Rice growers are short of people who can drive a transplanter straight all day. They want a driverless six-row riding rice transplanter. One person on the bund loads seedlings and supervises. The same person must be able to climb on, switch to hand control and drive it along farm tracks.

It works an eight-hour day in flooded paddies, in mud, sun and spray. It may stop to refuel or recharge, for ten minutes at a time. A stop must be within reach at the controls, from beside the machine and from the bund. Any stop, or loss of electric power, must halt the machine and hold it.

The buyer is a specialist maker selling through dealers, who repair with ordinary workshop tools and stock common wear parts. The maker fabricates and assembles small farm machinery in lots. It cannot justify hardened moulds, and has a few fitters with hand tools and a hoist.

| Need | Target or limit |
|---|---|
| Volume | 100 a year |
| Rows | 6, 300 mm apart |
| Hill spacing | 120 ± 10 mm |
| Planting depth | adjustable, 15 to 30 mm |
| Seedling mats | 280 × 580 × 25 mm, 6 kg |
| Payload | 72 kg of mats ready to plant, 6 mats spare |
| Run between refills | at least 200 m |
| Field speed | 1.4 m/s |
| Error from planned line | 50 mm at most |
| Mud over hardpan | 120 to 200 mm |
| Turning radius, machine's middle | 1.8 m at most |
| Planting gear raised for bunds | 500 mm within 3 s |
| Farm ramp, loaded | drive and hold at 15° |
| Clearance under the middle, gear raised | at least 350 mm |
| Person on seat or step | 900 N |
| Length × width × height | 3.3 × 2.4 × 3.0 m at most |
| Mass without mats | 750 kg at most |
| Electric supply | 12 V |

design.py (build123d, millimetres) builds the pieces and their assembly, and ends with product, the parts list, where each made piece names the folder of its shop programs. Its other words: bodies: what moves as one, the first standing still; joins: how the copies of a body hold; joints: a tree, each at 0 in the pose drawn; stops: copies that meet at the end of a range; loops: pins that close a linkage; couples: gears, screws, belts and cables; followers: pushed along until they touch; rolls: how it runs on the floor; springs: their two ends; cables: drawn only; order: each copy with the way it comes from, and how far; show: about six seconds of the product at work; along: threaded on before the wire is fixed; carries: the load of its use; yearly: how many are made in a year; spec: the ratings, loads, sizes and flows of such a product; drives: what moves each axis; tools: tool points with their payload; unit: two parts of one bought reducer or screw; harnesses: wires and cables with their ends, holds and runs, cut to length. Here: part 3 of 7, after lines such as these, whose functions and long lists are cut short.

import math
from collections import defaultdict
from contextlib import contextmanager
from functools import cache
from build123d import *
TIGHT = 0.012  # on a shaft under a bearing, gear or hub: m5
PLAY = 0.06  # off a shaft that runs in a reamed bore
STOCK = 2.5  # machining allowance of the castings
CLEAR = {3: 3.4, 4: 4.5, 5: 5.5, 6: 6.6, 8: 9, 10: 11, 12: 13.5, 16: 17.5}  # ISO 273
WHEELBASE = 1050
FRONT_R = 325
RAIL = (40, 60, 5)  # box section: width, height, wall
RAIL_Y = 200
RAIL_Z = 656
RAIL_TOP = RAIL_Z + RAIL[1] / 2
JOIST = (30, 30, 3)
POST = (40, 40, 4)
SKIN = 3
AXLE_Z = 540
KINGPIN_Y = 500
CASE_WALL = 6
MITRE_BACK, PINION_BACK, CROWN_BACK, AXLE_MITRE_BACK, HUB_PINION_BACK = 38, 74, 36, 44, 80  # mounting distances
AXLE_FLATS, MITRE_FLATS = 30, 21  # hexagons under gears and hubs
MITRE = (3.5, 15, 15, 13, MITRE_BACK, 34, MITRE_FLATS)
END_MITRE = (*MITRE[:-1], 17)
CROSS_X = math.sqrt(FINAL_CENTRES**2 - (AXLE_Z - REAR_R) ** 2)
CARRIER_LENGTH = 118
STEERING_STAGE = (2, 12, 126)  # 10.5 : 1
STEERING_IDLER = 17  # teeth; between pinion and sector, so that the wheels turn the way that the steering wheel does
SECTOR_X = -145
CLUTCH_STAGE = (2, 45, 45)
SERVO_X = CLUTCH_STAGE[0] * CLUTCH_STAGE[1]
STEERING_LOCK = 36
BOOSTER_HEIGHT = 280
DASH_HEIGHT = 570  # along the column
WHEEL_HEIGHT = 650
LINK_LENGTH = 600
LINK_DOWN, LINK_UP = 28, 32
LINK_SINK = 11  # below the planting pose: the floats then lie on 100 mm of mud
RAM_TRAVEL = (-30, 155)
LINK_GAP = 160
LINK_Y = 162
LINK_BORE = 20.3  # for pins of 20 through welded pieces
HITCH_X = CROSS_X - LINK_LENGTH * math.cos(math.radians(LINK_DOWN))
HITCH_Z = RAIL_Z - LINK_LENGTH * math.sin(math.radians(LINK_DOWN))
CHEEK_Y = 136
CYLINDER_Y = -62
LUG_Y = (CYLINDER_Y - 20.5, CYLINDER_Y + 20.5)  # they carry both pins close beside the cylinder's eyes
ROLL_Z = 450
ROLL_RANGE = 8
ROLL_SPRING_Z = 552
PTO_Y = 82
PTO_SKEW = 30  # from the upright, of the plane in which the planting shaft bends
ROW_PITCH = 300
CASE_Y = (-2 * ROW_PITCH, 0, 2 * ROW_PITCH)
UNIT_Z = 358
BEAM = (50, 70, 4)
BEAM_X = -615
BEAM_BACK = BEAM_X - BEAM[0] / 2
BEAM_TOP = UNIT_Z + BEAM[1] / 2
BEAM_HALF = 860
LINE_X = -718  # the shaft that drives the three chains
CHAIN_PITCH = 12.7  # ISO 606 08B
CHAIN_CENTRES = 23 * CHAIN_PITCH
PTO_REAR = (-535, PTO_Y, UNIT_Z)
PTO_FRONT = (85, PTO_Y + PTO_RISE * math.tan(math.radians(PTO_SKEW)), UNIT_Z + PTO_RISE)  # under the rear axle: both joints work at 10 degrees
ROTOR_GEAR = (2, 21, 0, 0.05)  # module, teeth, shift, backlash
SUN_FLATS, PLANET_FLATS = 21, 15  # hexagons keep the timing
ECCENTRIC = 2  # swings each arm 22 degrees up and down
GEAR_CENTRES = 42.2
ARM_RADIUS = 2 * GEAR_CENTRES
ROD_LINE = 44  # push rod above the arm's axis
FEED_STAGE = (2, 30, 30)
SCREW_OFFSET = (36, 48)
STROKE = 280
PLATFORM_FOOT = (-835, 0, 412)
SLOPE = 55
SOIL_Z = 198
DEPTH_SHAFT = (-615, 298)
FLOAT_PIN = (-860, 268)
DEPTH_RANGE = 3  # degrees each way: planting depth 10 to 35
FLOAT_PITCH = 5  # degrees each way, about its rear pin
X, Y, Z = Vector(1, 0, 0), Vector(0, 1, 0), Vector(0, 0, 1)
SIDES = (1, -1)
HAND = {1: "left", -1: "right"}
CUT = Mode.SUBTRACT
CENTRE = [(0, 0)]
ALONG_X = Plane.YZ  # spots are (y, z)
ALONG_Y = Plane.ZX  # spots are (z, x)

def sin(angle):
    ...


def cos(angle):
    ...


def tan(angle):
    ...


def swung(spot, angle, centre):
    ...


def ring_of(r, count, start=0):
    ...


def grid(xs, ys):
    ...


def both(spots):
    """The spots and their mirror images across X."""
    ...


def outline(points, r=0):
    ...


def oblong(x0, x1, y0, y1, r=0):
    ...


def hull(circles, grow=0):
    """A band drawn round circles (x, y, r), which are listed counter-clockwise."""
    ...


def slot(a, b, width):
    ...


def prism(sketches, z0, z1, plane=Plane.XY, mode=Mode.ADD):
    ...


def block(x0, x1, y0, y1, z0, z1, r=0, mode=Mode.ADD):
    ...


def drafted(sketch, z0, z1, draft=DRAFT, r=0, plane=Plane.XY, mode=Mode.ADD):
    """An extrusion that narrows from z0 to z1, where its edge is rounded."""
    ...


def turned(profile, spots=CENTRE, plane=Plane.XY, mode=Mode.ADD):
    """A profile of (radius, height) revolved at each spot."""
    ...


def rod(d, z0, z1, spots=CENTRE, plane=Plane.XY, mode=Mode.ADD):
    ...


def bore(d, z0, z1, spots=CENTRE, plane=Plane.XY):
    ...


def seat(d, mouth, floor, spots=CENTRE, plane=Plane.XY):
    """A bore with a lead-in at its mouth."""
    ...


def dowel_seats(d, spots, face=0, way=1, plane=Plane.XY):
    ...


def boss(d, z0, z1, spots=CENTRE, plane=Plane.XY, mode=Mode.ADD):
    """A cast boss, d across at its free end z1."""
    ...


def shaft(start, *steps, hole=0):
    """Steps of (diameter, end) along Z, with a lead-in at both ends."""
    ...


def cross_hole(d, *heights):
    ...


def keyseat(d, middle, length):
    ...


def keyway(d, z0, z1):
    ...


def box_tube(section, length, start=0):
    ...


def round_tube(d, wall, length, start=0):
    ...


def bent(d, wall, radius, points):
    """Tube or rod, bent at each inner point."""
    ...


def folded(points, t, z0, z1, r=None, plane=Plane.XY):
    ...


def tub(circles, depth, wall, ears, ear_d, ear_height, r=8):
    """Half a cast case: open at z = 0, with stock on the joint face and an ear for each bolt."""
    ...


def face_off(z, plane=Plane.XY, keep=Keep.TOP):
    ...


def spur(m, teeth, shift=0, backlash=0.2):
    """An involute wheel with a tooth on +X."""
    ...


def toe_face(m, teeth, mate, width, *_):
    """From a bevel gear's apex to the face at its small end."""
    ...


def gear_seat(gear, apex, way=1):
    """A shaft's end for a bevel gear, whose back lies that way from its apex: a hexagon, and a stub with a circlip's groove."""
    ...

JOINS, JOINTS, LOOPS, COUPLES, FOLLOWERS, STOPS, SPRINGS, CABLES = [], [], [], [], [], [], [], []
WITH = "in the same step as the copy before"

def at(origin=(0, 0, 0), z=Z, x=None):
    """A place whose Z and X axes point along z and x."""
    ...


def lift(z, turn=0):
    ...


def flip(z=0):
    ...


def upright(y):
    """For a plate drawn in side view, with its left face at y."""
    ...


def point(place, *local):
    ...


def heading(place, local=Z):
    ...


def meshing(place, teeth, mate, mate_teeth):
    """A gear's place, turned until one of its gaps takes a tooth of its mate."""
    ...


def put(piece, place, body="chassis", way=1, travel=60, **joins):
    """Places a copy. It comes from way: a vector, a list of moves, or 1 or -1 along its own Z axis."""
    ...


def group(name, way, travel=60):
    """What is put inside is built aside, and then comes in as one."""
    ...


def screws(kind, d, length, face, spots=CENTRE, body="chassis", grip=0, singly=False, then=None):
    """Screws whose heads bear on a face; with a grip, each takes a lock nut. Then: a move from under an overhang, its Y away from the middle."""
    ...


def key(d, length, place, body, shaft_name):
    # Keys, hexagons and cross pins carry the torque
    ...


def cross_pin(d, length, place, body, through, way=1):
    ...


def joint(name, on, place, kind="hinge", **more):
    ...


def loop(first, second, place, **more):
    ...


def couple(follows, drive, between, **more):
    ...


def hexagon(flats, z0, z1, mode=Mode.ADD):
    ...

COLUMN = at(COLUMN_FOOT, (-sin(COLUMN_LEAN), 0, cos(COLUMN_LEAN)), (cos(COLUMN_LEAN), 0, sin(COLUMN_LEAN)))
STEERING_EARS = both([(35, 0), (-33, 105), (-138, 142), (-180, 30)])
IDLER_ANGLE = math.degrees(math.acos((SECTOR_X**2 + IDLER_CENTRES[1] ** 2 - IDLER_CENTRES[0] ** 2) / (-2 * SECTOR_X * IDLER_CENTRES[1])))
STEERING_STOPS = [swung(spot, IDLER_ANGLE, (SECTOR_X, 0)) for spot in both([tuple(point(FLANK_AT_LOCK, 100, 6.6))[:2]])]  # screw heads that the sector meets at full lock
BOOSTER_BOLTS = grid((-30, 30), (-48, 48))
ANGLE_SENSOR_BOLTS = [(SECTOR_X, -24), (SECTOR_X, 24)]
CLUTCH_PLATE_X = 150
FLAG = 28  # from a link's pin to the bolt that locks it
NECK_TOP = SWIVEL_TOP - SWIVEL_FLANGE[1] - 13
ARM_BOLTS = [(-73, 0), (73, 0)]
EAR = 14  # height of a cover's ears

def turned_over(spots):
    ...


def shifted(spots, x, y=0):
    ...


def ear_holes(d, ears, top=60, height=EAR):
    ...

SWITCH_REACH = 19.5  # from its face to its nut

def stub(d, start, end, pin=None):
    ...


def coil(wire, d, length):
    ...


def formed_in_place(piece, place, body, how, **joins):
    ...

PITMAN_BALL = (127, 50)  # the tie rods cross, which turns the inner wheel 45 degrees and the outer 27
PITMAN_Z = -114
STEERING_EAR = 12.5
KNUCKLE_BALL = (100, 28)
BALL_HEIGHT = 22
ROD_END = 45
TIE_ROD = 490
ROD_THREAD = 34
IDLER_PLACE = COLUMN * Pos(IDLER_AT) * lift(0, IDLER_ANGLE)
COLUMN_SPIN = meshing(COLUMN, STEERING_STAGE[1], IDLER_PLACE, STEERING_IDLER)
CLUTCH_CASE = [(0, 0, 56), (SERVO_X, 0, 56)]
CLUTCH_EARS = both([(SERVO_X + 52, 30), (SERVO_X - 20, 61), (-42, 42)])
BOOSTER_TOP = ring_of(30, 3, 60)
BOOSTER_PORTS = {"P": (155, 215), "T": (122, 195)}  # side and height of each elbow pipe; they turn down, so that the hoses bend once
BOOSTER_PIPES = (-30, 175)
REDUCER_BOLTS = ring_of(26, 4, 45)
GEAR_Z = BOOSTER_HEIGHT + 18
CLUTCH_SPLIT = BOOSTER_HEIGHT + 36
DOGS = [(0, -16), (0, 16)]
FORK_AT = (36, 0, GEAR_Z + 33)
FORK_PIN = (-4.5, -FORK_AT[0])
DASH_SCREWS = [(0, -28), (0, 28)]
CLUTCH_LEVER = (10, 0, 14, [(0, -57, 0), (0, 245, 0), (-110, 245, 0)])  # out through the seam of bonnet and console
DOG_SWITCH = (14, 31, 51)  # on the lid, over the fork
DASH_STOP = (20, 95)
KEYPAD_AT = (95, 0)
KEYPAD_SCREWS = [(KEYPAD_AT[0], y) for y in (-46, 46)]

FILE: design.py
def make_sensor_magnet():
    with BuildPart() as p:
        rod(8, 0, 3)
    return p.part


def make_pitman_arm():
    x, y = PITMAN_BALL
    with BuildPart() as p:
        prism(hull([(0, 0, 25), (x, -y, 18), (x, y, 18)]), 0, 12)
        bore(25.1, 0, 12)
        bore(14, 0, 12, both([PITMAN_BALL]))
        bore(50, 0, 12, [(95, 0)])
    return p.part


def make_steering_arm():
    """Also shuts the seal and the swivel bush into the knuckle."""
    with BuildPart() as p:
        prism(hull([(*ARM_BOLTS[0], 14), (0, 0, 52), (*ARM_BOLTS[1], 22), (*KNUCKLE_BALL, 17)]), 0, 12)
        bore(72, 0, 12)
        bore(CLEAR[10], 0, 12, ARM_BOLTS)
        bore(14, 0, 12, [KNUCKLE_BALL])
    return p.part


def make_ball_stud():
    with BuildPart() as p:
        Sphere(9.5)
        rod(9, -18, -5)
        hexagon(19, -BALL_HEIGHT, -17)
        rod(14, -BALL_HEIGHT - 12, -BALL_HEIGHT)
    return p.part


def make_ball_socket():
    with BuildPart() as p:
        turned([(0, -4), (14, -4), (14, 8), (9, 13), (0, 13)])
        rod(21, 11, ROD_END, plane=ALONG_X)
        Sphere(9.56, mode=CUT)
        bore(14, ROD_END - 28, ROD_END, plane=ALONG_X)
    return p.part


def make_tie_rod():
    """Its outer thread is left-handed: turning the rod sets the toe, and a nut locks each end."""
    with BuildPart() as p:
        shaft(-ROD_THREAD, (14, -4), (11.2, 0), (16, TIE_ROD), (11.2, TIE_ROD + 4), (14, TIE_ROD + ROD_THREAD))
    return p.part


def make_thin_nut():
    with BuildPart() as p:
        hexagon(21, 0, 7)
        bore(14, 0, 7)
    return p.part


def make_booster_case():
    with BuildPart() as p:
        block(-42, 42, -60, 60, 0, 13, 12)
        turned([(0, 13), (36, 13), (36, 70), (45, 80), (45, 200), (30, 215), (30, BOOSTER_HEIGHT - 18), (40, BOOSTER_HEIGHT - 18), (40, BOOSTER_HEIGHT), (0, BOOSTER_HEIGHT)])
        block(-42, 0, 10, 58, 180, 228, 5)  # ports
        for y, z in BOOSTER_PORTS.values():
            bent(12, 0, 14, [(BOOSTER_PIPES[0], 50, z), (BOOSTER_PIPES[0], y, z), (BOOSTER_PIPES[0], y, BOOSTER_PIPES[1])])
        bore(CLEAR[8], 0, 13, BOOSTER_BOLTS)
        bore(6, BOOSTER_HEIGHT - 16, BOOSTER_HEIGHT, BOOSTER_TOP)
        bore(32.1, 0, BOOSTER_HEIGHT)
        sockets("Booster case")
    return p.part


def make_booster_shaft():
    with BuildPart() as p:
        rod(32, 0, BOOSTER_HEIGHT)
        for d, z0, z1 in ((16, 0, 30), (20, BOOSTER_HEIGHT - 36, BOOSTER_HEIGHT)):
            bore(d, z0, z1)
            keyway(d, z0, z1)
    return p.part


def make_servo_case():
    with BuildPart() as p:
        block(-31, 31, -31, 31, -85, 0, 6)
        block(-30, 30, -30, 30, -180, -85, 8)
        rod(56, -205, -180)  # encoder
        rod(39.9, 0, 3)
        block(-12, 12, -42, -28, -175, -105, 3)
        bore(5, -12, 0, REDUCER_BOLTS)
        bore(16.1, -30, 3)
        sockets("Servo case")
    return p.part


def make_servo_output():
    with BuildPart() as p:
        shaft(-30, (16, 10), (16 + TIGHT, 36))
        keyseat(16, 26, 16)
    return p.part


def clutch_case_casting():
    with BuildPart() as p:
        tub(CLUTCH_CASE, 36 + STOCK, 5, CLUTCH_EARS, 14, 16, 6)
        drafted(hull(CLUTCH_CASE, -4), 29, 35)
    return p.part


def make_clutch_case():
    with BuildPart() as p:
        add(clutch_case_casting())
        face_off(0)
        face_off(36, keep=Keep.BOTTOM)
        seat(40, 36, 28, [(0, 0), (SERVO_X, 0)])
        for d, spots in ((6, BOOSTER_TOP), (5, shifted(REDUCER_BOLTS, SERVO_X))):
            bore(CLEAR[d], 28, 36, spots)
            bore(2 * d, 28, 30, spots)
        bore(6, 0, 16, CLUTCH_EARS)
    return p.part


def clutch_lid_casting():
    with BuildPart() as p:
        boss(46, -STOCK, 62 + STOCK)
        boss(24, -STOCK, DOG_SWITCH[2], [DOG_SWITCH[:2]])
        tub(CLUTCH_CASE, 44, 5, CLUTCH_EARS, 14, EAR + 1.5)
    return p.part


def make_clutch_lid():
    with BuildPart() as p:
        add(clutch_lid_casting())
        face_off(0)
        face_off(62, keep=Keep.BOTTOM)
        seat(33.95, 62, 43)
        bore(22, 38, 62)
        bore(8, 38, DOG_SWITCH[2], [DOG_SWITCH[:2]])
        bore(6, -30, 0, [(0, 53)], ALONG_X)
        bore(10.1, -70, 70, [(FORK_AT[2] - CLUTCH_SPLIT, FORK_AT[0])], ALONG_Y)
        ear_holes(6, CLUTCH_EARS)
    return p.part


def make_servo_gear():
    with BuildPart() as p:
        prism(spur(*CLUTCH_STAGE[:2]), 0, 12)
        rod(30, 12, 20)
        seat(16, 0, 20)
        keyway(16, 0, 20)
        bore(5, 0, 15, [(15, 0)], ALONG_Y)
    return p.part


def make_clutch_gear():
    with BuildPart() as p:
        prism(spur(*CLUTCH_STAGE[:2]), 0, 12)
        seat(20.05, 12, 0)
        bore(6.3, 0, 12, DOGS)
    return p.part


def make_dog_collar():
    with BuildPart() as p:
        shaft(14, (44, 25.35), (32, 31.65), (44, 36), hole=20.05)
        keyway(20, 14, 36)
        bore(6, 14, 23.2, DOGS)
    return p.part


def make_clutch_fork():
    with BuildPart() as p:
        block(-43, 12, -33, 33, -11, 9, 4)
        block(-60, -10, -24, 24, -11, 9, 10, CUT)
        cross_hole(10, 0)
        bore(6, -33, 33, [FORK_PIN], ALONG_Y)
        bore(4, -11, 9)
    return p.part


def make_clutch_lever():
    with BuildPart() as p:
        bent(*CLUTCH_LEVER)
        bore(4, -6, 6)
    return p.part


def make_friction_sleeve():
    with BuildPart() as p:
        round_tube(18, 4.15, 17.6)
    return p.part


def make_column_shaft():
    with BuildPart() as p:
        shaft(BOOSTER_HEIGHT - 36, (20, GEAR_Z - 1.35), (19, GEAR_Z - 0.05), (20, GEAR_Z + 12.05), (19, GEAR_Z + 13.35), (20, WHEEL_HEIGHT), (16, WHEEL_HEIGHT + 28), (7.7, WHEEL_HEIGHT + 32), (10, WHEEL_HEIGHT + 48))
        keyseat(20, BOOSTER_HEIGHT - 18, 28)
        keyseat(20, GEAR_Z + 30, 28)
        keyseat(16, WHEEL_HEIGHT + 15, 16)
    return p.part


COLUMN_TUBE = (CLUTCH_SPLIT + 43, DASH_HEIGHT - SKIN - 4)


def make_column_tube():
    with BuildPart() as p:
        round_tube(34, 3, COLUMN_TUBE[1] - COLUMN_TUBE[0], COLUMN_TUBE[0])
    return p.part


def make_dash_plate():
    with BuildPart() as p:
        prism(outline([(-26, -105), (62, -105), (118, -55), (118, 55), (45, 118), (-2, 118), (-26, 45)], 10), 0, 4)
        bore(30, 0, 4)
        bore(22.4, 0, 4, [DASH_STOP, KEYPAD_AT])
        bore(5, 0, 4, DASH_SCREWS + LEVER_SCREWS + KEYPAD_SCREWS)
        bore(18, 0, 4, [LEVER_SOCKET])
    return p.part


def make_column_shroud():
    with BuildPart() as p:
        drafted(oblong(-42, 48, -46, 46, 24), 0, 74, 5)
        drafted(oblong(-38, 44, -18, 18, 10), 0, 68, 5, mode=CUT)
        bore(24, 0, 74)
        bore(CLEAR[5], 0, 74, DASH_SCREWS)
        bore(10, 8, 74, DASH_SCREWS)
    return p.part


def make_steering_wheel():
    with BuildPart() as p:
        turned([(0, 0), (32, 0), (58, 35), (60, 62), (24, 66), (22, 30), (0, 30)])
        for angle in (75, 180, 285):
            prism(outline([(45, 36), (168, 93), (166, 104), (45, 58)]), -14, 14, Plane(Rot(0, 0, angle) * Plane.XZ.location))
        add(lift(100, 60) * Solid.make_torus(167, 13))
        bore(16, 0, 30)
        keyway(16, 0, 30)
    return p.part


def make_angle_sensor():
    with BuildPart() as p:
        prism(slot((0, -24), (0, 24), 14), 0, 5)
        rod(34, 0, 24)
        bore(CLEAR[4], 0, 5, [(0, -24), (0, 24)])
        sockets("Angle sensor")
    return p.part


def steering_gear():
    sector = COLUMN * Pos(SECTOR_X, 0)
    spin, toothed = COLUMN_SPIN, sector * lift(0, IDLER_ANGLE)
    balls = {s: sector * Pos(PITMAN_BALL[0], -s * PITMAN_BALL[1]) * (flip(PITMAN_Z - BALL_HEIGHT) if s > 0 else lift(PITMAN_Z + 12 + BALL_HEIGHT)) for s in SIDES}
    heads = screws("Cap screw", 8, 20, COLUMN * flip(-8), turned_over(STEERING_STOPS))
    with group("steering gear", [-heading(COLUMN) * 60, -X * 60]):
        case = put("Steering case", COLUMN * flip(-8))
        put("Bush 25x30x25", sector * lift(-52.3), press=case)
        put("Bush 25x30x25", sector * lift(-101.7), way=-1, press=case)
        put("Bush 14x18x12", COLUMN * lift(-44), press=case)
        with group("pitman arm", -heading(COLUMN), 120):
            axle = put("Sector shaft", toothed, "steering")
            put("Pitman arm", sector * lift(PITMAN_Z), "steering", -1, weld=axle)
        wheel = put("Steering sector", toothed * lift(-27), "steering", press=axle)
        cross_pin(3, 30, toothed * lift(-10.4), "steering", axle)
        put("Sensor magnet", sector * lift(-4), "steering", travel=10, glue=axle)
        put("Dowel 12x40", IDLER_PLACE * lift(-41), press=case)
        idler = put("Steering idler", IDLER_PLACE, "steering idler")
        pinion = put("Steering pinion", spin, "column")
        key(16, 16, spin * lift(18), "column", pinion)
    screws("Cap screw", 8, 20, COLUMN * flip(-8 - STEERING_EAR), STEERING_EARS, then=Y * 25, singly=True)
    put("Angle sensor", sector, way=-X)
    screws("Cap screw", 4, 10, COLUMN * lift(5), ANGLE_SENSOR_BOLTS)
    joint("steering", "chassis", sector * lift(-60), range=[-STEERING_LOCK, STEERING_LOCK])
    STOPS.extend({"joint": "steering", "at": s * STEERING_LOCK, "between": [wheel, head]} for s, head in zip(SIDES, heads))
    joint("column", "chassis", COLUMN * lift(100))
    joint("steering idler", "chassis", IDLER_PLACE * lift(-20))
    couple("steering idler", "steering", [idler, wheel], ratio=-STEERING_STAGE[2] / STEERING_IDLER)
    couple("column", "steering idler", [pinion, idler], ratio=-STEERING_IDLER / STEERING_STAGE[1])
    return balls


def tie_rods(balls):
    for s in SIDES:
        body, knuckle = f"{HAND[s]} tie rod", f"{HAND[s]} knuckle"
        inner, outer = balls[s], Pos(WHEELBASE + KNUCKLE_BALL[0], s * (KINGPIN_Y + KNUCKLE_BALL[1]), FRONT_R + NECK_TOP + 12 + BALL_HEIGHT)
        span = outer.position - inner.position
        way = span.normalized()
        socket = lambda ball, along: at(ball.position, heading(ball) - along * heading(ball).dot(along), along)
        with group(body, [heading(inner) * (22 if s > 0 else 17), -X * 28, Y * s * 200]):
            put("Tie rod", at(inner.position + way * ((span.length - TIE_ROD) / 2), way, Z.cross(way)), body)
            for ball, owner, along, kind, nut in ((inner, "steering", way, "Ball", "Thin nut M14"), (outer, knuckle, -way, "Outer ball", "Thin nut M14 left")):
                put(nut, socket(ball, along) * at((ROD_END, 0, 0), X), body, -1, 30)
                put("Ball stud", ball, owner, -along, 25)
                put(f"{kind} socket", socket(ball, along), body, WITH)
        joint(body, "steering", inner, "ball")
        loop(body, knuckle, outer, type="ball")


def steering_column():
    spin, servo = COLUMN_SPIN, COLUMN * Pos(SERVO_X, 0, BOOSTER_HEIGHT)
    gear, drive, fork = spin * lift(GEAR_Z), meshing(servo, CLUTCH_STAGE[1], spin, CLUTCH_STAGE[2]), COLUMN * Pos(FORK_AT)
    put("Booster case", COLUMN, travel=100)
    put("Booster shaft", spin, "column", WITH, press="Steering pinion-1")
    screws("Cap screw", 8, 20, COLUMN * lift(13), BOOSTER_BOLTS, singly=True, then=Y * 60)
    with group("servo drive", heading(COLUMN), 60):
        put("Clutch case", COLUMN * flip(CLUTCH_SPLIT))
        put("Servo case", servo, way=-1)
        output = put("Servo output", drive, "servo", WITH)
        screws("Button screw", 5, 16, servo * lift(6), REDUCER_BOLTS)
        key(16, 16, drive * lift(26), "servo", output)
        driver = put("Servo gear", drive * lift(18), "servo", press=output)
        screws("Set screw", 5, 16, drive * at((0, 24, 33), Y), body="servo")
    screws("Button screw", 6, 20, COLUMN * lift(BOOSTER_HEIGHT + 6), BOOSTER_TOP)
    with group("column shaft", heading(COLUMN), 80):
        axle = put("Column shaft", spin, "column", press="Booster shaft-1")
        put("Circlip 20", gear * lift(12.1), "column", -1, 80, snap=axle)
        driven = put("Clutch gear", gear, "clutch gear", -1, 80)
        put("Circlip 20", gear * lift(-1.3), "column", -1, 80, snap=axle)
        key(20, 28, spin * lift(BOOSTER_HEIGHT - 18), "column", axle)
        key(20, 28, gear * lift(30), "column", axle)
    with group("clutch lid", heading(COLUMN), 420):
        lid = put("Clutch lid", COLUMN * lift(CLUTCH_SPLIT))
        with group("dog clutch", -heading(COLUMN), 60):
            collar = put("Dog collar", gear, "dog collar")
            for spot in DOGS:
                dog = put("Dowel 6x16", gear * Pos(*spot, 7), "dog collar", -1, press=collar)
            yoke = put("Clutch fork", fork, "clutch fork", heading(COLUMN, X))
            for s in SIDES:
                pin = put("Dowel 6x16", fork * at((FORK_PIN[1], s * 17, FORK_PIN[0]), Y * s), "clutch fork", press=yoke)
        sleeves = [put("Friction sleeve", fork * at((0, s * 33, 0), Y * s), "clutch fork", -heading(COLUMN)) for s in SIDES]
        lever = put("Clutch lever", fork, "clutch fork", Y, 130)
        put("Spring pin 4x24", fork * lift(-13), "clutch fork", -1, 26, press=[yoke, lever])
        put("Proximity switch", COLUMN * Pos(DOG_SWITCH) * lift(CLUTCH_SPLIT - SWITCH_REACH), travel=25)  # closes with the dogs out, and so turns the servo off
        with group("column tube", heading(COLUMN), 40):
            tube = put("Column tube", COLUMN, press=lid)
            put("Dash plate", COLUMN * lift(COLUMN_TUBE[1]), weld=tube)
            put("Nylon bush", COLUMN * lift(COLUMN_TUBE[1] - 20), press=tube)
    screws("Cap screw", 6, 30, COLUMN * lift(CLUTCH_SPLIT + EAR), CLUTCH_EARS, singly=True, then=Vector(0, 200, 100))
    screws("Set screw", 6, 8, COLUMN * at((-25, 0, CLUTCH_SPLIT + 53), -X))
    joint("servo", "chassis", servo)
    joint("clutch gear", "chassis", gear * lift(6))
    joint("dog collar", "column", gear * lift(25), "slide", range=[0, 9])
    joint("clutch fork", "chassis", fork * at(z=Y), range=[0, 14], holds_by=[sleeves[0], lid])
    couple("dog collar", "clutch fork", [collar, pin], ratio=0.632)  # the fork's pins swing on an arc
    couple("clutch gear", "column", [driven, dog], ratio=1)  # only with the dogs in; lifted, they leave the column to the driver
    couple("servo", "clutch gear", [driver, driven], ratio=-1)


def make_nylon_bush():
    """Its flange is trapped between the column tube and the dash."""
    with BuildPart() as p:
        shaft(0, (28, 20), (29.8, 23.5), hole=20.1)
    return p.part


# ---------------------------------------------------------------- Lift, hitch and planting shaft

LINK_BAR = (50, 25, 3)
EYE_LENGTH = 34
RUNG_X = (130, 290)
PIN_HALF = RAIL_Y + RAIL[0] / 2
HITCH_HALF = LINK_Y + EYE_LENGTH / 2
CYLINDER_PINS = math.hypot(HITCH_X - CROSS_X, HITCH_Z + LINK_GAP - RAIL_Z)
ROLL_BOSS = (BEAM_X + BEAM[0] / 2 + 0.3, -500)
SPROCKET_HUB = 21
PTO_SPROCKETS = (13, 18)
PTO_CHAIN_X = CROSS_X + PINION_BACK + CARRIER_LENGTH + SPROCKET_HUB
PTO_CENTRES = math.hypot(PTO_FRONT[1], PTO_FRONT[2] - AXLE_Z)
PTO_UP = Vector(0, sin(PTO_SKEW), cos(PTO_SKEW))
PTO_REACH = 480
LEAD_Y = -105  # of the lift's sensor and its leads
LEAD_BRIDGE = Vector(HITCH_X - 50, LEAD_Y, HITCH_Z + LINK_GAP + POST[1] / 2)
UPPER_LINK = at((CROSS_X, LEAD_Y, RAIL_Z + LINK_GAP), (-sin(LINK_DOWN), 0, cos(LINK_DOWN)), (cos(LINK_DOWN), 0, sin(LINK_DOWN)))


def make_link_bar():
    with BuildPart() as p:
        box_tube(LINK_BAR, LINK_LENGTH + 48, -24)
        cross_hole(32, 0, LINK_LENGTH)
    return p.part


def make_link_eye():
    with BuildPart() as p:
        shaft(-EYE_LENGTH / 2, (31.8, EYE_LENGTH / 2), hole=LINK_BORE)
    return p.part


def make_link_rung():
    with BuildPart() as p:
        box_tube(JOIST, 2 * LINK_Y - LINK_BAR[1], LINK_BAR[1] / 2 - LINK_Y)
        bore(4, 10, 16, [(LEAD_Y + y, 0) for _, y in VALVE_BOLTS], ALONG_Y)
    return p.part


def grooved_pin(half):
    with BuildPart() as p:
        shaft(-half - 6, (20, -half - 1.6), (19, -half - 0.3), (20, half + 0.3), (19, half + 1.6), (20, half + 6))
    return p.part

def make_tower_pin():
    with BuildPart() as p:
        shaft(-PIN_HALF - 6, (20, -PIN_HALF - 1.6), (19, -PIN_HALF - 0.3), (20, PIN_HALF + 7))
    return p.part


def make_pin_flag():
    with BuildPart() as p:
        prism(hull([(0, 0, 17), (FLAG, 0, 10)]), 0, 4)
        bore(20.2, 0, 4)
        bore(CLEAR[6], 0, 4, [(FLAG, 0)])
    return p.part


def make_hitch_pin():
    return grooved_pin(HITCH_HALF)


def make_short_pin():
    return grooved_pin((HITCH_HALF - CHEEK_Y) / 2)


def make_ram_bearer():
    with BuildPart() as p:
        box_tube((60, 30, 4), 2 * RAIL_Y - RAIL[0], RAIL[0] / 2 - RAIL_Y)
    return p.part


def make_ram_lug():
    with BuildPart() as p:
        x, z = CLUTCH_PLATE_X, RAIL_Z
        prism(outline([(CROSS_X, z - 20), (x, z - 20), (x, z), (x + 58, z), (x + 58, z + 10), (x + 6, RAIL_TOP), (x - 10, RAIL_TOP), (CROSS_X, z + 20)]), 0, 10)
        rod(40, 0, 10, [(CROSS_X, z)])
        bore(20.4, 0, 10, [(CROSS_X, z)])
    return p.part


def make_hitch_bar():
    with BuildPart() as p:
        box_tube(POST, 2 * CHEEK_Y, -CHEEK_Y)
    return p.part


def make_hitch_lug():
    with BuildPart() as p:
        block(-30, 0, -18, 18, 0, 10)
        rod(36, 0, 10)
        bore(20.4, 0, 10)
    return p.part


def make_cylinder_barrel():
    with BuildPart() as p:
        rod(38, -15, 15)
        rod(26, 10, 110, plane=ALONG_X)
        rod(50, 100, 370, plane=ALONG_X)
        block(110, 140, 15, 50, -12, 12, 4)  # port
        sockets("Cylinder barrel")
        bore(20.1, -15, 15)
        bore(25.1, 120, 370, plane=ALONG_X)
    return p.part


def make_cylinder_rod():
    with BuildPart() as p:
        rod(25, 123 - RAM_TRAVEL[0], CYLINDER_PINS - 10, plane=ALONG_X)
        rod(38, -15, 15, [(CYLINDER_PINS, 0)])
        bore(20.1, -15, 15, [(CYLINDER_PINS, 0)])
    return p.part


def make_hitch_cheek():
    stop = ROLL_Z - (ROLL_Z - BEAM_TOP) / cos(ROLL_RANGE) + (CHEEK_Y + 8) * tan(ROLL_RANGE)  # the beam meets this edge at full roll
    front, top = HITCH_X + 26, ROLL_SPRING_Z + 22
    with BuildPart() as p:
        prism(outline([(front, HITCH_Z - 26), (front, top - 10), (BEAM_X - 18, top), (BEAM_X - 18, stop), (HITCH_X - 60, stop), (HITCH_X - 22, HITCH_Z - 26)], 12), 0, 8)
        bore(LINK_BORE, 0, 8, [(HITCH_X, HITCH_Z), (HITCH_X, HITCH_Z + LINK_GAP)])
        bore(12, 0, 8, [(BEAM_X, ROLL_SPRING_Z)])
        bore(5, HITCH_X, front, [(HITCH_Z, 4), (HITCH_Z + LINK_GAP, 4)], ALONG_X)
    return p.part


def make_hitch_web():
    with BuildPart() as p:
        prism(outline(both([(55, CHEEK_Y), (-18, CHEEK_Y), (-18, 45), (-42, 25)]), 3), 0, 8)
        bore(58.3, 0, 8)
    return p.part


def make_roll_boss():
    with BuildPart() as p:
        shaft(ROLL_BOSS[0], (58, ROLL_BOSS[1]), hole=41)
    return p.part


def make_roll_pin():
    with BuildPart() as p:
        shaft(BEAM_BACK - 4, (35 - PLAY, ROLL_BOSS[1] + 0.3), (13, ROLL_BOSS[1] + 5), (16, ROLL_BOSS[1] + 28))
    return p.part


ROLL_SPRING = (7.5, 40, CHEEK_Y - 25)  # wire, outside, fitted length


def make_roll_spring():
    return coil(*ROLL_SPRING)


def pitch_radius(teeth):
    return CHAIN_PITCH / 2 / sin(180 / teeth)


def sprocket_ring(teeth):
    r = pitch_radius(teeth)
    rod(2 * r + 8, -3.6, 3.6)
    bore(8.7, -4, 4, ring_of(r + 1, teeth))


def sprocket(teeth):
    with BuildPart() as p:
        sprocket_ring(teeth)
        rod(32, -SPROCKET_HUB + 1, 0)
        rod(27, -SPROCKET_HUB, 0)
        bore(20, -SPROCKET_HUB, 4)
        cross_hole(6, 8 - SPROCKET_HUB)
    return p.part


def make_small_sprocket():
    return sprocket(PTO_SPROCKETS[0])


def make_large_sprocket():
    return sprocket(PTO_SPROCKETS[1])


def chain(first, second, centres):
    """A roller chain as a band with a groove for the teeth."""
    circles = [(0, 0, pitch_radius(first)), (centres, 0, pitch_radius(second))]
    with BuildPart() as p:
        prism(hull(circles, 6), -7, 7)
        prism(hull(circles, -5), -7, 7, mode=CUT)
        prism(hull(circles, 4), -3.9, 3.9, mode=CUT)
    return p.part


def make_clutch_chain():
    return chain(*PTO_SPROCKETS, PTO_CENTRES)


CLUTCH_FACE = CLUTCH_PLATE_X + 6


def make_planting_clutch():
    with BuildPart() as p:
        shaft(CLUTCH_FACE, (104, CLUTCH_FACE + 70), (60, PTO_CHAIN_X - SPROCKET_HUB - 2))
        turned([(0, -85), (14, -85), (16, -70), (6, -64), (6, -45), (0, -45)], [(CLUTCH_FACE + 50, 0)], ALONG_Y)  # hill-spacing selector
        bore(20.1, CLUTCH_FACE, PTO_CHAIN_X)
        bore(6, CLUTCH_FACE, CLUTCH_FACE + 14, ring_of(42, 4, 45))
        sockets("Planting clutch")
    return p.part


def make_clutch_input():
    return stub(20, CLUTCH_FACE + 36, PTO_CHAIN_X + 4, PTO_CHAIN_X + 8 - SPROCKET_HUB)


def make_clutch_output():
    return stub(20, PTO_FRONT[0] + 30, CLUTCH_FACE + 35, PTO_FRONT[0] + 45)


def yoke_fork():
    """The cross turns about Y in its two ears."""
    prism(outline([(-9, -9), (34, -12), (34, 12), (-9, 9)], 6), -24, 24, ALONG_Y)
    block(-20, 20, -17, 17, -12, 28, mode=CUT)
    cross_hole(10.1, 0)


def make_cardan_yoke():
    with BuildPart() as p:
        yoke_fork()
        rod(32, 28, 58)
        bore(20, 28, 58)
        cross_hole(6, 45)
    return p.part


def make_cardan_cross():
    with BuildPart() as p:
        block(-7, 7, -7, 7, -7, 7)
        for plane in (ALONG_X, ALONG_Y):
            rod(10, -24, 24, plane=plane)
            rod(12, -16.8, 16.8, plane=plane)
    return p.part


def make_cardan_tube():
    with BuildPart() as p:
        yoke_fork()
        rod(30, 28, PTO_REACH)
        hexagon(19.15, 90, PTO_REACH, CUT)
    return p.part


def make_cardan_bar():
    with BuildPart() as p:
        yoke_fork()
        turned([(0, 36), (26, 36), (19, 70), (19, 350), (16, 350), (16, 70), (0, 70)])  # the guard spins freely on it
        hexagon(19, 28, PTO_REACH)
    return p.part


def pin_with_clips(piece, place, half, body):
    pin = put(piece, place, body, travel=2 * half + 14)
    for z, way in ((half + 0.35, 1), (-half - 1.55, -1)):
        put("Circlip 20", place * lift(z), body, way, 10, snap=pin)


def lift_linkage():
    down = Vector(HITCH_X - CROSS_X, 0, HITCH_Z - RAIL_Z).normalized()
    for body, z, sides in (("lift", RAIL_Z + LINK_GAP, SIDES), ("left lower link", RAIL_Z, [1]), ("right lower link", RAIL_Z, [-1])):
        with group(body + " weldment", -X, 120):
            bars = []
            for s in sides:
                root = Vector(CROSS_X, s * LINK_Y, z)
                rungs = [put("Link rung", at(Vector(CROSS_X, 0, z) + down * x, Y, down), body, -1, weld=bars) for x in RUNG_X if bars]
                bars.append(put("Link bar", at(root, down, Y.cross(down)), body, Y * s, weld=rungs))
                for x in (0, LINK_LENGTH):
                    put("Link eye", at(root + down * x, Y * s), body, weld=bars[-1])
        joint(body, "chassis", at((CROSS_X, sum(sides) * LINK_Y, z), Y), **({"range": [-LINK_SINK, LINK_DOWN + LINK_UP], "after": {"unit": 0}} if body == "lift" else {}))
    ram = at((CROSS_X, CYLINDER_Y, RAIL_Z), Y, (HITCH_X - CROSS_X, 0, HITCH_Z + LINK_GAP - RAIL_Z))
    put("Cylinder barrel", ram, "cylinder", heading(ram, X), 600)
    put("Cylinder rod", ram, "piston", WITH)
    for name, z, way in (("lower", RAIL_Z, X), ("upper", RAIL_Z + LINK_GAP, Z)):
        place = at((CROSS_X, 0, z), Y, way)
        with group(name + " tower pin", Y, 2 * PIN_HALF + 14):
            pin = put("Tower pin", place)
            put("Pin flag", place * lift(PIN_HALF), weld=pin)
        screws("Button screw", 6, 12, place * lift(PIN_HALF + 4), [(FLAG, 0)])
        put("Circlip 20", place * lift(-PIN_HALF - 1.55), way=-1, travel=10, snap=pin)
    rung = UPPER_LINK * Pos(-RUNG_X[1], 0, JOIST[1] / 2)
    put("Attitude sensor", rung, "lift")  # its pitch, less that of the chassis, is the lift's angle
    screws("Cap screw", 4, 10, rung * lift(4), VALVE_BOLTS, "lift")
    roll = at((0, 0, ROLL_Z), X, Z)
    with group("hitch", -X, 80):
        sleeve = put("Roll boss", roll, "hitch")
        webs = [put("Hitch web", roll * lift(x), "hitch", way, weld=sleeve) for x, way in ((ROLL_BOSS[0] + 14, -1), (ROLL_BOSS[1] - 22, 1))]
        cheeks = [put("Hitch cheek", upright(s * (CHEEK_Y + 4) + 4), "hitch", Y * s, weld=webs) for s in SIDES]
        bar = put("Hitch bar", at((HITCH_X - 50, 0, HITCH_Z + LINK_GAP), Y), "hitch", Z, weld=cheeks)
        put("Tie bridge", at(LEAD_BRIDGE, X.cross(Z), X), "hitch", Z, weld=bar)
        for y in LUG_Y:
            put("Hitch lug", upright(y + 5) * Pos(HITCH_X, HITCH_Z + LINK_GAP), "hitch", X, weld=bar)
        for x, way in ((ROLL_BOSS[0], -1), (ROLL_BOSS[1] - 30, 1)):
            put("Bush 35x41x30", roll * lift(x), "hitch", way, press=sleeve)
        for s in SIDES:
            screws("Bolt", 12, 10, at((BEAM_X, s * CHEEK_Y, ROLL_SPRING_Z), Y * -s), body="hitch")
    for s in SIDES:
        low = at((HITCH_X, s * (HITCH_HALF + CHEEK_Y) / 2, HITCH_Z), Y * s)
        pin_with_clips("Short pin", low, (HITCH_HALF - CHEEK_Y) / 2, "hitch")
        loop(f"{HAND[s]} lower link", "hitch", low)
    top = at((HITCH_X, 0, HITCH_Z + LINK_GAP), Y)
    pin_with_clips("Hitch pin", top, HITCH_HALF, "hitch")
    screws("Set screw", 5, 16, at((HITCH_X + 26, 0, HITCH_Z), X), grid([s * (CHEEK_Y + 4) for s in SIDES], (0, LINK_GAP)), "hitch", singly=True)
    joint("hitch", "lift", top)
    joint("cylinder", "chassis", ram)
    joint("piston", "cylinder", ram * at((300, 0, 0), X), "slide", range=list(RAM_TRAVEL))  # the link's sensor shuts the valve before either end of the stroke
    loop("piston", "hitch", ram * Pos(CYLINDER_PINS, 0))


def planting_clutch():
    axis = at((0, *PTO_FRONT[1:]), X, Z)
    spin = at(axis.position, X, PTO_UP)
    with group("planting clutch", [X * 60, -Z * 150]):
        put("Planting clutch", axis)
        inlet = put("Clutch input", spin, "planting", WITH)
        put("Clutch output", spin, "planting", WITH)
        wheel = put("Large sprocket", spin * lift(PTO_CHAIN_X), "planting", press=inlet)
        cross_pin(6, 30, spin * lift(PTO_CHAIN_X + 8 - SPROCKET_HUB), "planting", inlet)
    screws("Bolt", 6, 16, axis * flip(CLUTCH_PLATE_X), ring_of(42, 4, 45))
    belt = formed_in_place("Clutch chain", at((PTO_CHAIN_X, 0, AXLE_Z), X, (0, PTO_FRONT[1], PTO_FRONT[2] - AXLE_Z)), "chassis", "wound")  # closed by its joining link
    joint("planting", "chassis", axis * lift(CLUTCH_FACE + 15))
    couple("planting", "propeller shaft", [wheel, "Small sprocket-1"], belt=belt)


def cardan_shaft():
    way, side = (Vector(PTO_REAR) - Vector(PTO_FRONT)).normalized(), PTO_UP.cross(X)
    front, rear, across = at(PTO_FRONT, X, PTO_UP), at(PTO_REAR, -X, PTO_UP), way.cross(side)
    put("Cardan yoke", front, "planting", -X, 30, press="Clutch output-1")
    put("Cardan cross", at(PTO_FRONT, way, side), "front cross", WITH)
    put("Cardan tube", at(PTO_FRONT, way, side), "cardan tube", WITH)
    cross_pin(6, 30, front * lift(45), "planting", "Clutch output-1", -1)
    joint("front cross", "planting", at(PTO_FRONT, side))
    joint("cardan tube", "front cross", at(PTO_FRONT, across, side))
    joint("cardan bar", "cardan tube", at(Vector(PTO_FRONT) + way * 400, way, side), "slide", range=[-50, 180])
    joint("rear cross", "cardan bar", at(PTO_REAR, across, side))
    for s in SIDES:
        loop("rear cross", "feed input", at(Vector(PTO_REAR) + side * s * 20, side))
    put("Cardan bar", at(PTO_REAR, -way, side), "cardan bar", -1, 340)
    put("Cardan cross", at(PTO_REAR, way, side), "rear cross", WITH)
    put("Cardan yoke", rear, "feed input", WITH, press="Feed input shaft-1")
    return rear


# ---------------------------------------------------------------- Planting unit: beam, cases and floats

PLATFORM = at(PLATFORM_FOOT, (-sin(SLOPE), 0, cos(SLOPE)), (cos(SLOPE), 0, sin(SLOPE)))  # X up the slope, Z out of the mats
SLIDE_S = (45, 468)
SHOE_Y = (-750, -150, 150, 750)
STRUT_Y = (-810, -300, 810)
STAY_Y = 700
STAY_TOP = point(PLATFORM, SLIDE_S[1], 0, -66)
STAY_WAY = (STAY_TOP - Vector(BEAM_X, 0, BEAM_TOP)).normalized()
STAY_LENGTH = (STAY_TOP - Vector(BEAM_X, 0, BEAM_TOP)).length
STAY_LEAN = math.degrees(math.acos(STAY_WAY.Z))
SHOE_BOLTS = [(0, -66), (-24 * sin(SLOPE + STAY_LEAN), -66 - 24 * cos(SLOPE + STAY_LEAN))]
STRUT_LENGTH = (BEAM_BACK - point(PLATFORM, SLIDE_S[0], 0, -48).X) / sin(SLOPE)
CASE_FOOT = BEAM_BACK - LINE_X
CHAIN_CASE = [(0, 0, 37), (-CHAIN_CENTRES, 0, 37)]
CHAIN_EARS = both([(-15, 41), (-200, 41), (-CHAIN_CENTRES - 34, 24)])
CHAIN_DOWELS = CHAIN_EARS[1::3]
CASE_BOLTS = grid((-20, 20), (-10, 10))  # height, side
SUN_FACE = 52
ROTOR_BEARING = 37.7  # its inner ring runs clear of the sun sleeve
PHASE_BOLTS = [(0, -28), (0, 28)]
FEED_CASE = [(0, 0, 50), (*SCREW_OFFSET, 41)]
FEED_EARS = [(-32, -44), (-39, 38), (10, 85), (65, 80), (27, -47)]
FEED_DOWELS = FEED_EARS[::3]
FEED_SPLIT = PTO_Y + 34
FEED_DEPTH = 65
FEED_FLOOR = FEED_SPLIT - FEED_DEPTH
LINE_PIN = FEED_SPLIT + 40
FEED_BOLTS = grid((-24, 24), (-22, 22))
BEAM_SLEEVES = [(y + side, z) for y in CASE_Y for z, side in CASE_BOLTS] + [(PTO_Y + side, z) for z, side in FEED_BOLTS]
SCREW_AT = (LINE_X + SCREW_OFFSET[0], UNIT_Z + SCREW_OFFSET[1])
NUT_Y = 340
SCREW_END = NUT_Y + 210
GUARD_BOLTS = (770, 835)
MUD_BOLTS = (480, 720)
FLOAT_NOSE_PIN = (-690, 282)
FEELER_AT = (BEAM_X + BEAM[0] / 2 + 12, -44)
FEELER_SCREWS = [(-22, UNIT_Z - 18), (-22, UNIT_Z + 18)]
FEELER_STROKE = 60
DEPTH_LEVER_Y = -250
DEPTH_STOP = (-520, 430)
PLUNGER_AT = (-485, 562)
DEPTH_GRIP = (-454, 680)
GUARD = (22, 2, 50, [(0, 750, 0), (0, 1075, 0), (-285, 1075, 0), (-345, 1075, -60)])


def make_cross_beam():
    with BuildPart() as p:
        box_tube((BEAM[1], BEAM[0], BEAM[2]), 2 * BEAM_HALF, -BEAM_HALF)
        bore(13.2, -30, 30, BEAM_SLEEVES, ALONG_Y)
        cross_hole(36, PTO_Y)
        cross_hole(CLEAR[6], *(s * y for s in SIDES for y in MUD_BOLTS))
        bore(CLEAR[6], -40, 40, [(0, s * y) for s in SIDES for y in GUARD_BOLTS], ALONG_X)
        bore(5, 15, 30, [(FEELER_AT[1] + y, z - UNIT_Z) for y, z in FEELER_SCREWS], ALONG_Y)
    return p.part


def make_beam_sleeve():
    with BuildPart() as p:
        round_tube(13, 2, BEAM[0])
    return p.part


def make_roll_post():
    with BuildPart() as p:
        box_tube((50, 50, 5), ROLL_SPRING_Z + 20 - BEAM_TOP, BEAM_TOP)
        bore(35, -30, 30, [(0, ROLL_Z)], ALONG_X)
        cross_hole(12, ROLL_SPRING_Z)
    return p.part


def mitred(z, angle, keep):
    split(bisect_by=Plane((0, 0, z), z_dir=(sin(angle), 0, cos(angle))), keep=keep)


def make_platform_stay():
    with BuildPart() as p:
        box_tube(JOIST, STAY_LENGTH + 32, -20)
        mitred(0, -STAY_LEAN, Keep.TOP)
        cross_hole(CLEAR[6], STAY_LENGTH, STAY_LENGTH - 24)
    return p.part


def make_rail_strut():
    with BuildPart() as p:
        block(-10, 10, -12.5, 12.5, 0, STRUT_LENGTH + 20)
        mitred(STRUT_LENGTH, 90 - SLOPE, Keep.BOTTOM)
        bore(6, 0, 16)
    return p.part


def make_float_hanger():
    (x, z), low = DEPTH_SHAFT, UNIT_Z - BEAM[1] / 2
    with BuildPart() as p:
        prism(outline([(BEAM_BACK, low), (x - 19, z - 20), (x + 19, z - 20), (BEAM_BACK + BEAM[0], low)], 4), 0, 6)
        bore(20.3, 0, 6, [DEPTH_SHAFT])
    return p.part


def make_screw_bracket():
    with BuildPart() as p:
        prism(outline([(BEAM_BACK, UNIT_Z - 10), (BEAM_BACK, BEAM_TOP + 25), (SCREW_AT[0], SCREW_AT[1] + 28), (SCREW_AT[0] - 30, SCREW_AT[1])], 8), 0, 10)
        bore(22, 0, 10, [SCREW_AT])
    return p.part


def make_depth_gate():
    front, (x, z), (u, v) = BEAM_X + BEAM[0] / 2, DEPTH_STOP, PLUNGER_AT
    with BuildPart() as p:
        prism(outline([(front, UNIT_Z - 25), (x + 36, z - 8), (u + 34, v + 2), (u - 22, v + 30), (x - 30, z + 22), (front, BEAM_TOP)], 6), 0, 6)
        prism(slot(*(swung(DEPTH_STOP, s * DEPTH_RANGE, DEPTH_SHAFT) for s in SIDES), 6.6), 0, 6, mode=CUT)
        bore(5.3, 0, 6, [swung(PLUNGER_AT, k * DEPTH_RANGE / 2, DEPTH_SHAFT) for k in range(-2, 3)])  # five depths, 6 apart
    return p.part


def make_depth_shaft():
    with BuildPart() as p:
        rod(20, CASE_Y[0] - 30, CASE_Y[2] + 30)
    return p.part


def make_depth_arm():
    """The float pivots at its rear end, and its front pin rises and falls in the curved slot."""
    low, high = (swung(FLOAT_NOSE_PIN, s * FLOAT_PITCH, FLOAT_PIN) for s in (-1, 1))
    with BuildPart() as p:
        prism(hull([(*DEPTH_SHAFT, 18), (*high, 11), (*FLOAT_PIN, 11), (*low, 11)]), 0, 6)
        bore(20.2, 0, 6, [DEPTH_SHAFT])
        bore(8.25, 0, 6, [FLOAT_PIN])
        with BuildSketch():
            SlotArc(Edge.make_three_point_arc(low, FLOAT_NOSE_PIN, high), 8.3)
        extrude(amount=6, both=True, mode=CUT)
    return p.part


def make_depth_lever():
    elbow = (BEAM_X + 60, DEPTH_SHAFT[1])
    with BuildPart() as p:
        prism(hull([(*DEPTH_SHAFT, 18), (*elbow, 16)]), 0, 6)
        prism(hull([(*elbow, 15), (*DEPTH_GRIP, 10)]), 0, 6)
        bore(20.2, 0, 6, [DEPTH_SHAFT])
        bore(6, 0, 6, [DEPTH_STOP])
        bore(8, 0, 6, [PLUNGER_AT])
    return p.part


def make_plunger_body():
    with BuildPart() as p:
        rod(8, -5.8, 0)
        hexagon(10, 0, 16)
        bore(5.05, -6, 16)
    return p.part


def make_plunger_pin():
    with BuildPart() as p:
        shaft(-11, (5, 16), (12, 22), (21, 32))
    return p.part


FLOAT_TOP = SOIL_Z + 39
FLOAT_SCREWS = [(-850, -38), (-730, -38), (-610, -38)]


def float_body(nose, wall=0):
    plan = outline(both([*nose, (-560, 205), (-735, 205), (-790, 95), (-920, 58), (-1130, 58)]), 34)  # the tail runs between two rotors
    with BuildPart() as p:
        for z, draft in ((SOIL_Z + wall, 30), (FLOAT_TOP - wall, 20)):
            with BuildSketch(mode=Mode.PRIVATE) as waist:
                add(plan)
                if wall:
                    offset(amount=-1.1 * wall)
            drafted(waist.sketch, SOIL_Z + 24, z, draft, 10 - wall)
    return p.part


def hollow_float(nose):
    with BuildPart() as p:
        add(float_body(nose))
        add(float_body(nose, 4), mode=CUT)
        bore(9, FLOAT_TOP - 6, FLOAT_TOP, FLOAT_SCREWS)
    return p.part


FLOAT_NOSES = ([(-495, 110)], [(-290, 44), (-465, 54)])  # lifted, the centre float's bow passes beside the planting shaft


def make_side_float():
    return hollow_float(FLOAT_NOSES[0])


def make_centre_float():
    return hollow_float(FLOAT_NOSES[1])


def make_float_bracket():
    (back, low), (front, high), waist = FLOAT_PIN, FLOAT_NOSE_PIN, FLOAT_TOP + 26
    with BuildPart() as p:
        folded([(-52, FLOAT_TOP), (-6.5, FLOAT_TOP), (-6.5, high + 11)], 6, back - 15, FEELER_AT[0] + 25, plane=ALONG_X)
        relief = [(back - 30, low + 11), (front - 30, low + 11), (front - 10, high + 10), (front + 10, high + 10), (front + 40, waist), (0, waist), (0, high + 30), (back - 30, high + 30)]
        prism(outline(relief, 5), 0, 14, Plane.XZ, CUT)
        bore(CLEAR[6], FLOAT_TOP, FLOAT_TOP + 6, FLOAT_SCREWS)
        bore(6, -14, 0, [(z, x) for x, z in (FLOAT_PIN, FLOAT_NOSE_PIN)], ALONG_Y)
    return p.part


def make_float_sensor():
    """Its sprung plunger rides on the centre float, and the controller works the lift valve to keep that float level"""
    foot = FLOAT_TOP + 6 + FEELER_STROKE / 2 + 6
    with BuildPart() as p:
        block(-12, 12, -12, 12, foot, BEAM_TOP - 6, 4)
        block(0, 44, -11, 11, BEAM_TOP - 54, BEAM_TOP - 34, 4)
        prism(oblong(-30, -6, UNIT_Z - 26, UNIT_Z + 26, 4), -12, -8, ALONG_X)
        bore(CLEAR[5], -12, -8, FEELER_SCREWS, ALONG_X)
        bore(8.05, foot, BEAM_TOP - 20)
        sockets("Float sensor")
    return p.part


def make_sensor_plunger():
    tip = FLOAT_TOP + 6
    with BuildPart() as p:
        rod(8, tip, tip + FEELER_STROKE + 35)
        fillet(p.edges().sort_by(Axis.Z)[0], 3.5)
    return p.part


def make_rivet_nut():
    with BuildPart() as p:
        shaft(-19, (9.05, 0))
        bore(6, -15, 0)
    return p.part


def handed(points, side):
    return [(x, side * y, z) for x, y, z in points]


def make_left_guard():
    return drilled_guard(1)


def make_right_guard():
    return drilled_guard(-1)


def drilled_guard(side):
    with BuildPart() as p:
        bent(*GUARD[:3], handed(GUARD[3], side))
        bore(CLEAR[6], -12, 12, [(0, side * y) for y in GUARD_BOLTS])
    return p.part


def make_guard_plug():
    d, wall, *_ = GUARD
    with BuildPart() as p:
        shaft(-11, (d - 2 * wall, 0), (d, 3))
    return p.part


def make_mud_guard():
    with BuildPart() as p:
        folded([(-30, 0), (48, 0), (130, 40)], 2, -190, 190)
        block(-31, 32, -1, 3, -24, 24, mode=CUT)
        cross_hole(CLEAR[6], *(s * (MUD_BOLTS[1] - MUD_BOLTS[0]) / 2 for s in SIDES))
    return p.part


def chain_case_casting():
    with BuildPart() as p:
        boss(54, -STOCK, 31)
        boss(68, -STOCK, SUN_FACE + STOCK, [(-CHAIN_CENTRES, 0)])
        drafted(oblong(15, CASE_FOOT + STOCK + 1, -31, 31, 4), -STOCK, 21)
        tub(CHAIN_CASE, 20, 5, CHAIN_EARS, 14, EAR + 1.5, 6)
    return p.part


def make_chain_case():
    rear = [(-CHAIN_CENTRES, 0)]
    with BuildPart() as p:
        add(chain_case_casting())
        face_off(0)
        face_off(SUN_FACE, keep=Keep.BOTTOM)
        face_off(CASE_FOOT, ALONG_X, Keep.BOTTOM)
        seat(42, 15, 27)
        bore(34, 15, 31)
        seat(40, SUN_FACE, ROTOR_BEARING, rear)
        bore(33, 15, SUN_FACE, rear)
        bore(6, 38, SUN_FACE, shifted(PHASE_BOLTS, -CHAIN_CENTRES))
        bore(8, CASE_FOOT - 20, CASE_FOOT, [(z, side) for z, side in CASE_BOLTS if side > 0], ALONG_X)
        ear_holes(6, CHAIN_EARS[:3])  # two halves face each other: each one's screws go into the other
        bore(6, 0, EAR + 4, CHAIN_EARS[3:])
        dowel_seats(6, CHAIN_DOWELS)
    return p.part


def make_line_sprocket():
    with BuildPart() as p:
        sprocket_ring(11)
        shaft(-30, (20 + TIGHT, -15), (26, 15), (20 + TIGHT, 30))
        hexagon(14.1, -30, 30, CUT)
    return p.part


def make_rotor_sprocket():
    with BuildPart() as p:
        sprocket_ring(11)
        rod(31, -14, 14)
        bore(20, -14, 14)
        cross_hole(6, 9)
    return p.part


def make_planting_chain():
    return chain(11, 11, CHAIN_CENTRES)


def make_rotor_shaft():
    with BuildPart() as p:
        shaft(-112, (17 + TIGHT, -ROTOR_BEARING), (20 + TIGHT, ROTOR_BEARING), (17 + TIGHT, 112))
        cross_hole(6, -102, 9, 102)
    return p.part


def make_line_shaft():
    with BuildPart() as p:
        hexagon(14, CASE_Y[0] - 32, CASE_Y[2] + 32)
        cross_hole(4, LINE_PIN)
    return p.part


def feed_case_casting():
    with BuildPart() as p:
        boss(54, -STOCK, FEED_DEPTH + 16)
        boss(34, -STOCK, FEED_DEPTH + 18, [SCREW_OFFSET])
        drafted(oblong(22, 50, -34, 34, 4), -STOCK, 66)
        tub(FEED_CASE, FEED_DEPTH + CASE_WALL, CASE_WALL, FEED_EARS, 14, 18)
        drafted(oblong(38, CASE_FOOT + STOCK + 3, -35, 35, 4), -STOCK, 67)
    return p.part


def make_feed_case():
    inlet = [(0, FEED_SPLIT - PTO_Y)]
    with BuildPart() as p:
        add(feed_case_casting())
        face_off(0)
        face_off(CASE_FOOT, ALONG_X, Keep.BOTTOM)
        seat(42, FEED_DEPTH, FEED_DEPTH + 12)
        bore(34, FEED_DEPTH, FEED_DEPTH + 16)
        seat(22, FEED_DEPTH, FEED_DEPTH + 12, [SCREW_OFFSET])
        seat(42, CASE_FOOT, 30, inlet, ALONG_X)
        bore(8, CASE_FOOT - 20, CASE_FOOT, shifted(FEED_BOLTS, *inlet[0]), ALONG_X)
        bore(6, 0, 18, FEED_EARS)
        dowel_seats(6, FEED_DOWELS)
    return p.part


def feed_lid_casting():
    with BuildPart() as p:
        boss(54, -STOCK, 36, turned_over([(0, 0), SCREW_OFFSET]))
        tub(turned_over(FEED_CASE), 26, CASE_WALL, turned_over(FEED_EARS), 14, EAR + 1.5)
    return p.part


def make_feed_lid():
    shafts = turned_over([(0, 0), SCREW_OFFSET])
    with BuildPart() as p:
        add(feed_lid_casting())
        face_off(0)
        seat(42, 20, 32, shafts)
        bore(34, 20, 36, shafts)
        ear_holes(6, turned_over(FEED_EARS))
        dowel_seats(6, turned_over(FEED_DOWELS))
    return p.part


def make_feed_spacer():
    with BuildPart() as p:
        shaft(0, (26, CASE_FOOT - MITRE_BACK - 26), hole=20.2)
    return p.part


def make_feed_input_shaft():
    with BuildPart() as p:
        rod(20 + TIGHT, MITRE_BACK, CASE_FOOT)
        shaft(MITRE_BACK, (20 + TIGHT, PTO_REAR[0] - LINE_X - 30))
        gear_seat(END_MITRE, 0)
        cross_hole(6, PTO_REAR[0] - LINE_X - 45)
    return p.part


FEED_GEAR_Y = PTO_Y + MITRE_BACK


def make_line_gear():
    with BuildPart() as p:
        shaft(FEED_FLOOR - 14, (20 + TIGHT, FEED_GEAR_Y), (26, FEED_SPLIT + 20), (20 + TIGHT, FEED_SPLIT + 46))
        prism(spur(*FEED_STAGE[:2]), FEED_GEAR_Y, FEED_GEAR_Y + 12)
        hexagon(MITRE_FLATS + 0.02, PTO_Y + toe_face(*MITRE), FEED_GEAR_Y)
        hexagon(14.1, FEED_GEAR_Y, 200, CUT)
        bore(16.5, 0, FEED_GEAR_Y)
        cross_hole(4, LINE_PIN)
    return p.part


def make_screw_gear():
    with BuildPart() as p:
        prism(spur(*FEED_STAGE[:2]), 0, 12)
        rod(30, 12, 15.5)
        seat(20, 0, 15.5)
        keyway(20, 0, 15.5)
    return p.part


def make_traverse_screw():
    with BuildPart() as p:
        shaft(FEED_FLOOR - 11, (16 - PLAY, FEED_FLOOR + 1), (20, FEED_GEAR_Y - 1.35), (19, FEED_GEAR_Y - 0.05), (20 + TIGHT, SCREW_END - 25.5), (16 - PLAY, SCREW_END - 11))
        keyseat(20, FEED_GEAR_Y + 8, 14)
        cross_hole(4, *(NUT_Y + s * (STROKE / 2 + 26) for s in SIDES))
    return p.part


NUT_PLACE = PLATFORM.inverse() * Pos(SCREW_AT[0], NUT_Y, SCREW_AT[1])
NUT_S, _, NUT_N = NUT_PLACE.position
NUT_BOLTS = [(0, -14), (0, 14)]
NUT_FACE = SLIDE_S[0] + 19 - NUT_S


def make_traverse_nut():
    with BuildPart() as p:
        block(NUT_FACE, 16, -18, 18, -21, 21, 3)
        cross_hole(20.1, 0)
        bore(6, NUT_FACE, NUT_FACE + 11, NUT_BOLTS, ALONG_X)
    return p.part


def make_traverse_link():
    with BuildPart() as p:
        prism(outline([(-45, -3.5), (45, -3.5), (45, -16), (17, NUT_N + 45), (17, NUT_N - 24), (-17, NUT_N - 24), (-17, NUT_N + 45), (-45, -16)], 3), 0, 4)
        bore(CLEAR[4], 0, 4, [(-34, -9), (34, -9)])
        bore(CLEAR[6], 0, 4, shifted(NUT_BOLTS, 0, NUT_N))
    return p.part


def make_feed_cam():
    with BuildPart() as p:
        prism(hull([(0, 0, 16), (24, 0, 14)]), -5, 5)
        bore(20, -5, 5)
        cross_hole(4, 0)
    return p.part


# ---------------------------------------------------------------- Rotors and planting arms

ROTOR_SPLIT = 80  # from the middle of the chain case
ROTOR_CASE = [(ARM_RADIUS, 0, 32), (0, 6, 32), (-ARM_RADIUS, 0, 32), (0, -6, 32)]
ROTOR_EARS = grid((-64, 64), (-36, 36))
IDLERS = [(-GEAR_CENTRES, 0), (GEAR_CENTRES, 0)]
PLANETS = [(-ARM_RADIUS, 0), (ARM_RADIUS, 0)]
CAM_PIN = 15
ARM_FACE = ROW_PITCH / 2 + 12
ARM_CASE = [(0, 0, 22), (23, 12, 13), (34, ROD_LINE, 14), (-22, ROD_LINE, 14)]
ARM_EARS = [(-30, 15), (42, 20)]
CLAW_SCREWS = (-6, 34)
ROCKER_PIVOT = (16, 16)
ROCKER_ARMS = (16, ROD_LINE - ROCKER_PIVOT[1])
ROCKER_SWING = 32
CAM_RADII = (7.4, 15.5)
ROCKER_NOSE = 3
ROCKER_ANGLE = 281  # its flank lies on the cam
FINGER_ANGLE = 95.4  # its flank holds back the pin of the push rod
ROD_PIN_X = ROCKER_PIVOT[0] - ROCKER_ARMS[1] * tan(ROCKER_SWING / 2)
SPRING_SEAT = -32
PUSH_SPRING = (1.1, 8, ROD_PIN_X - 5 - SPRING_SEAT)


def rotor_half_casting():
    tub(ROTOR_CASE, 12, 5, ROTOR_EARS, 12, 10, 5)
    boss(24, 8, 3.6, IDLERS + PLANETS)
    boss(32, 8, 3.6)


def rotor_half_faces():
    face_off(0)
    bore(28, 0, 5.1, IDLERS + PLANETS)
    bore(36, 0, 5.1)


def rotor_back_casting():
    with BuildPart() as p:
        boss(40, -STOCK, 18)
        boss(20, -STOCK, 18, IDLERS + PLANETS)
        rotor_half_casting()
    return p.part


def make_rotor_back():
    with BuildPart() as p:
        add(rotor_back_casting())
        rotor_half_faces()
        bore(25.5, 0, 18)
        seat(32, 18, 12)
        bore(10, 0, 18, IDLERS + PLANETS)
        bore(3, -12, 12, [(CAM_PIN, x) for x, _ in PLANETS], ALONG_Y)
        bore(5, 0, 12, ROTOR_EARS)
    return p.part


def rotor_front_casting():
    with BuildPart() as p:
        boss(32, -STOCK, 32 + STOCK, CENTRE + PLANETS)
        boss(20, -STOCK, 18, IDLERS)
        rotor_half_casting()
    return p.part


def make_rotor_front():
    with BuildPart() as p:
        add(rotor_front_casting())
        rotor_half_faces()
        face_off(32, keep=Keep.BOTTOM)
        bore(17, 0, 32)
        bore(22, 0, 32, PLANETS)
        seat(26, 32, 27, PLANETS)
        bore(10, 0, 18, IDLERS)
        bore(6, -20, 20, [(22, 0)], ALONG_Y)
        bore(CLEAR[5], 0, 12, ROTOR_EARS)
        bore(10, 9, 14, ROTOR_EARS)
    return p.part


def rotor_gear_blank(hole):
    with BuildPart() as p:
        rod(ROTOR_GEAR[0] * (ROTOR_GEAR[1] + 2), 0, 10, [(ECCENTRIC, 0)])
        bore(hole, 0, 10)
    return p.part


def rotor_gear(hole=0, flats=0):
    with BuildPart() as p:
        prism(Pos(ECCENTRIC, 0) * spur(*ROTOR_GEAR), 0, 10)
        if flats:
            hexagon(flats, 0, 10, CUT)
        else:
            bore(hole, 0, 10)
    return p.part


def make_sun_gear():
    return rotor_gear(flats=SUN_FLATS)


def make_idler_gear():
    return rotor_gear(10.05)


def make_planet_gear():
    return rotor_gear(flats=PLANET_FLATS)
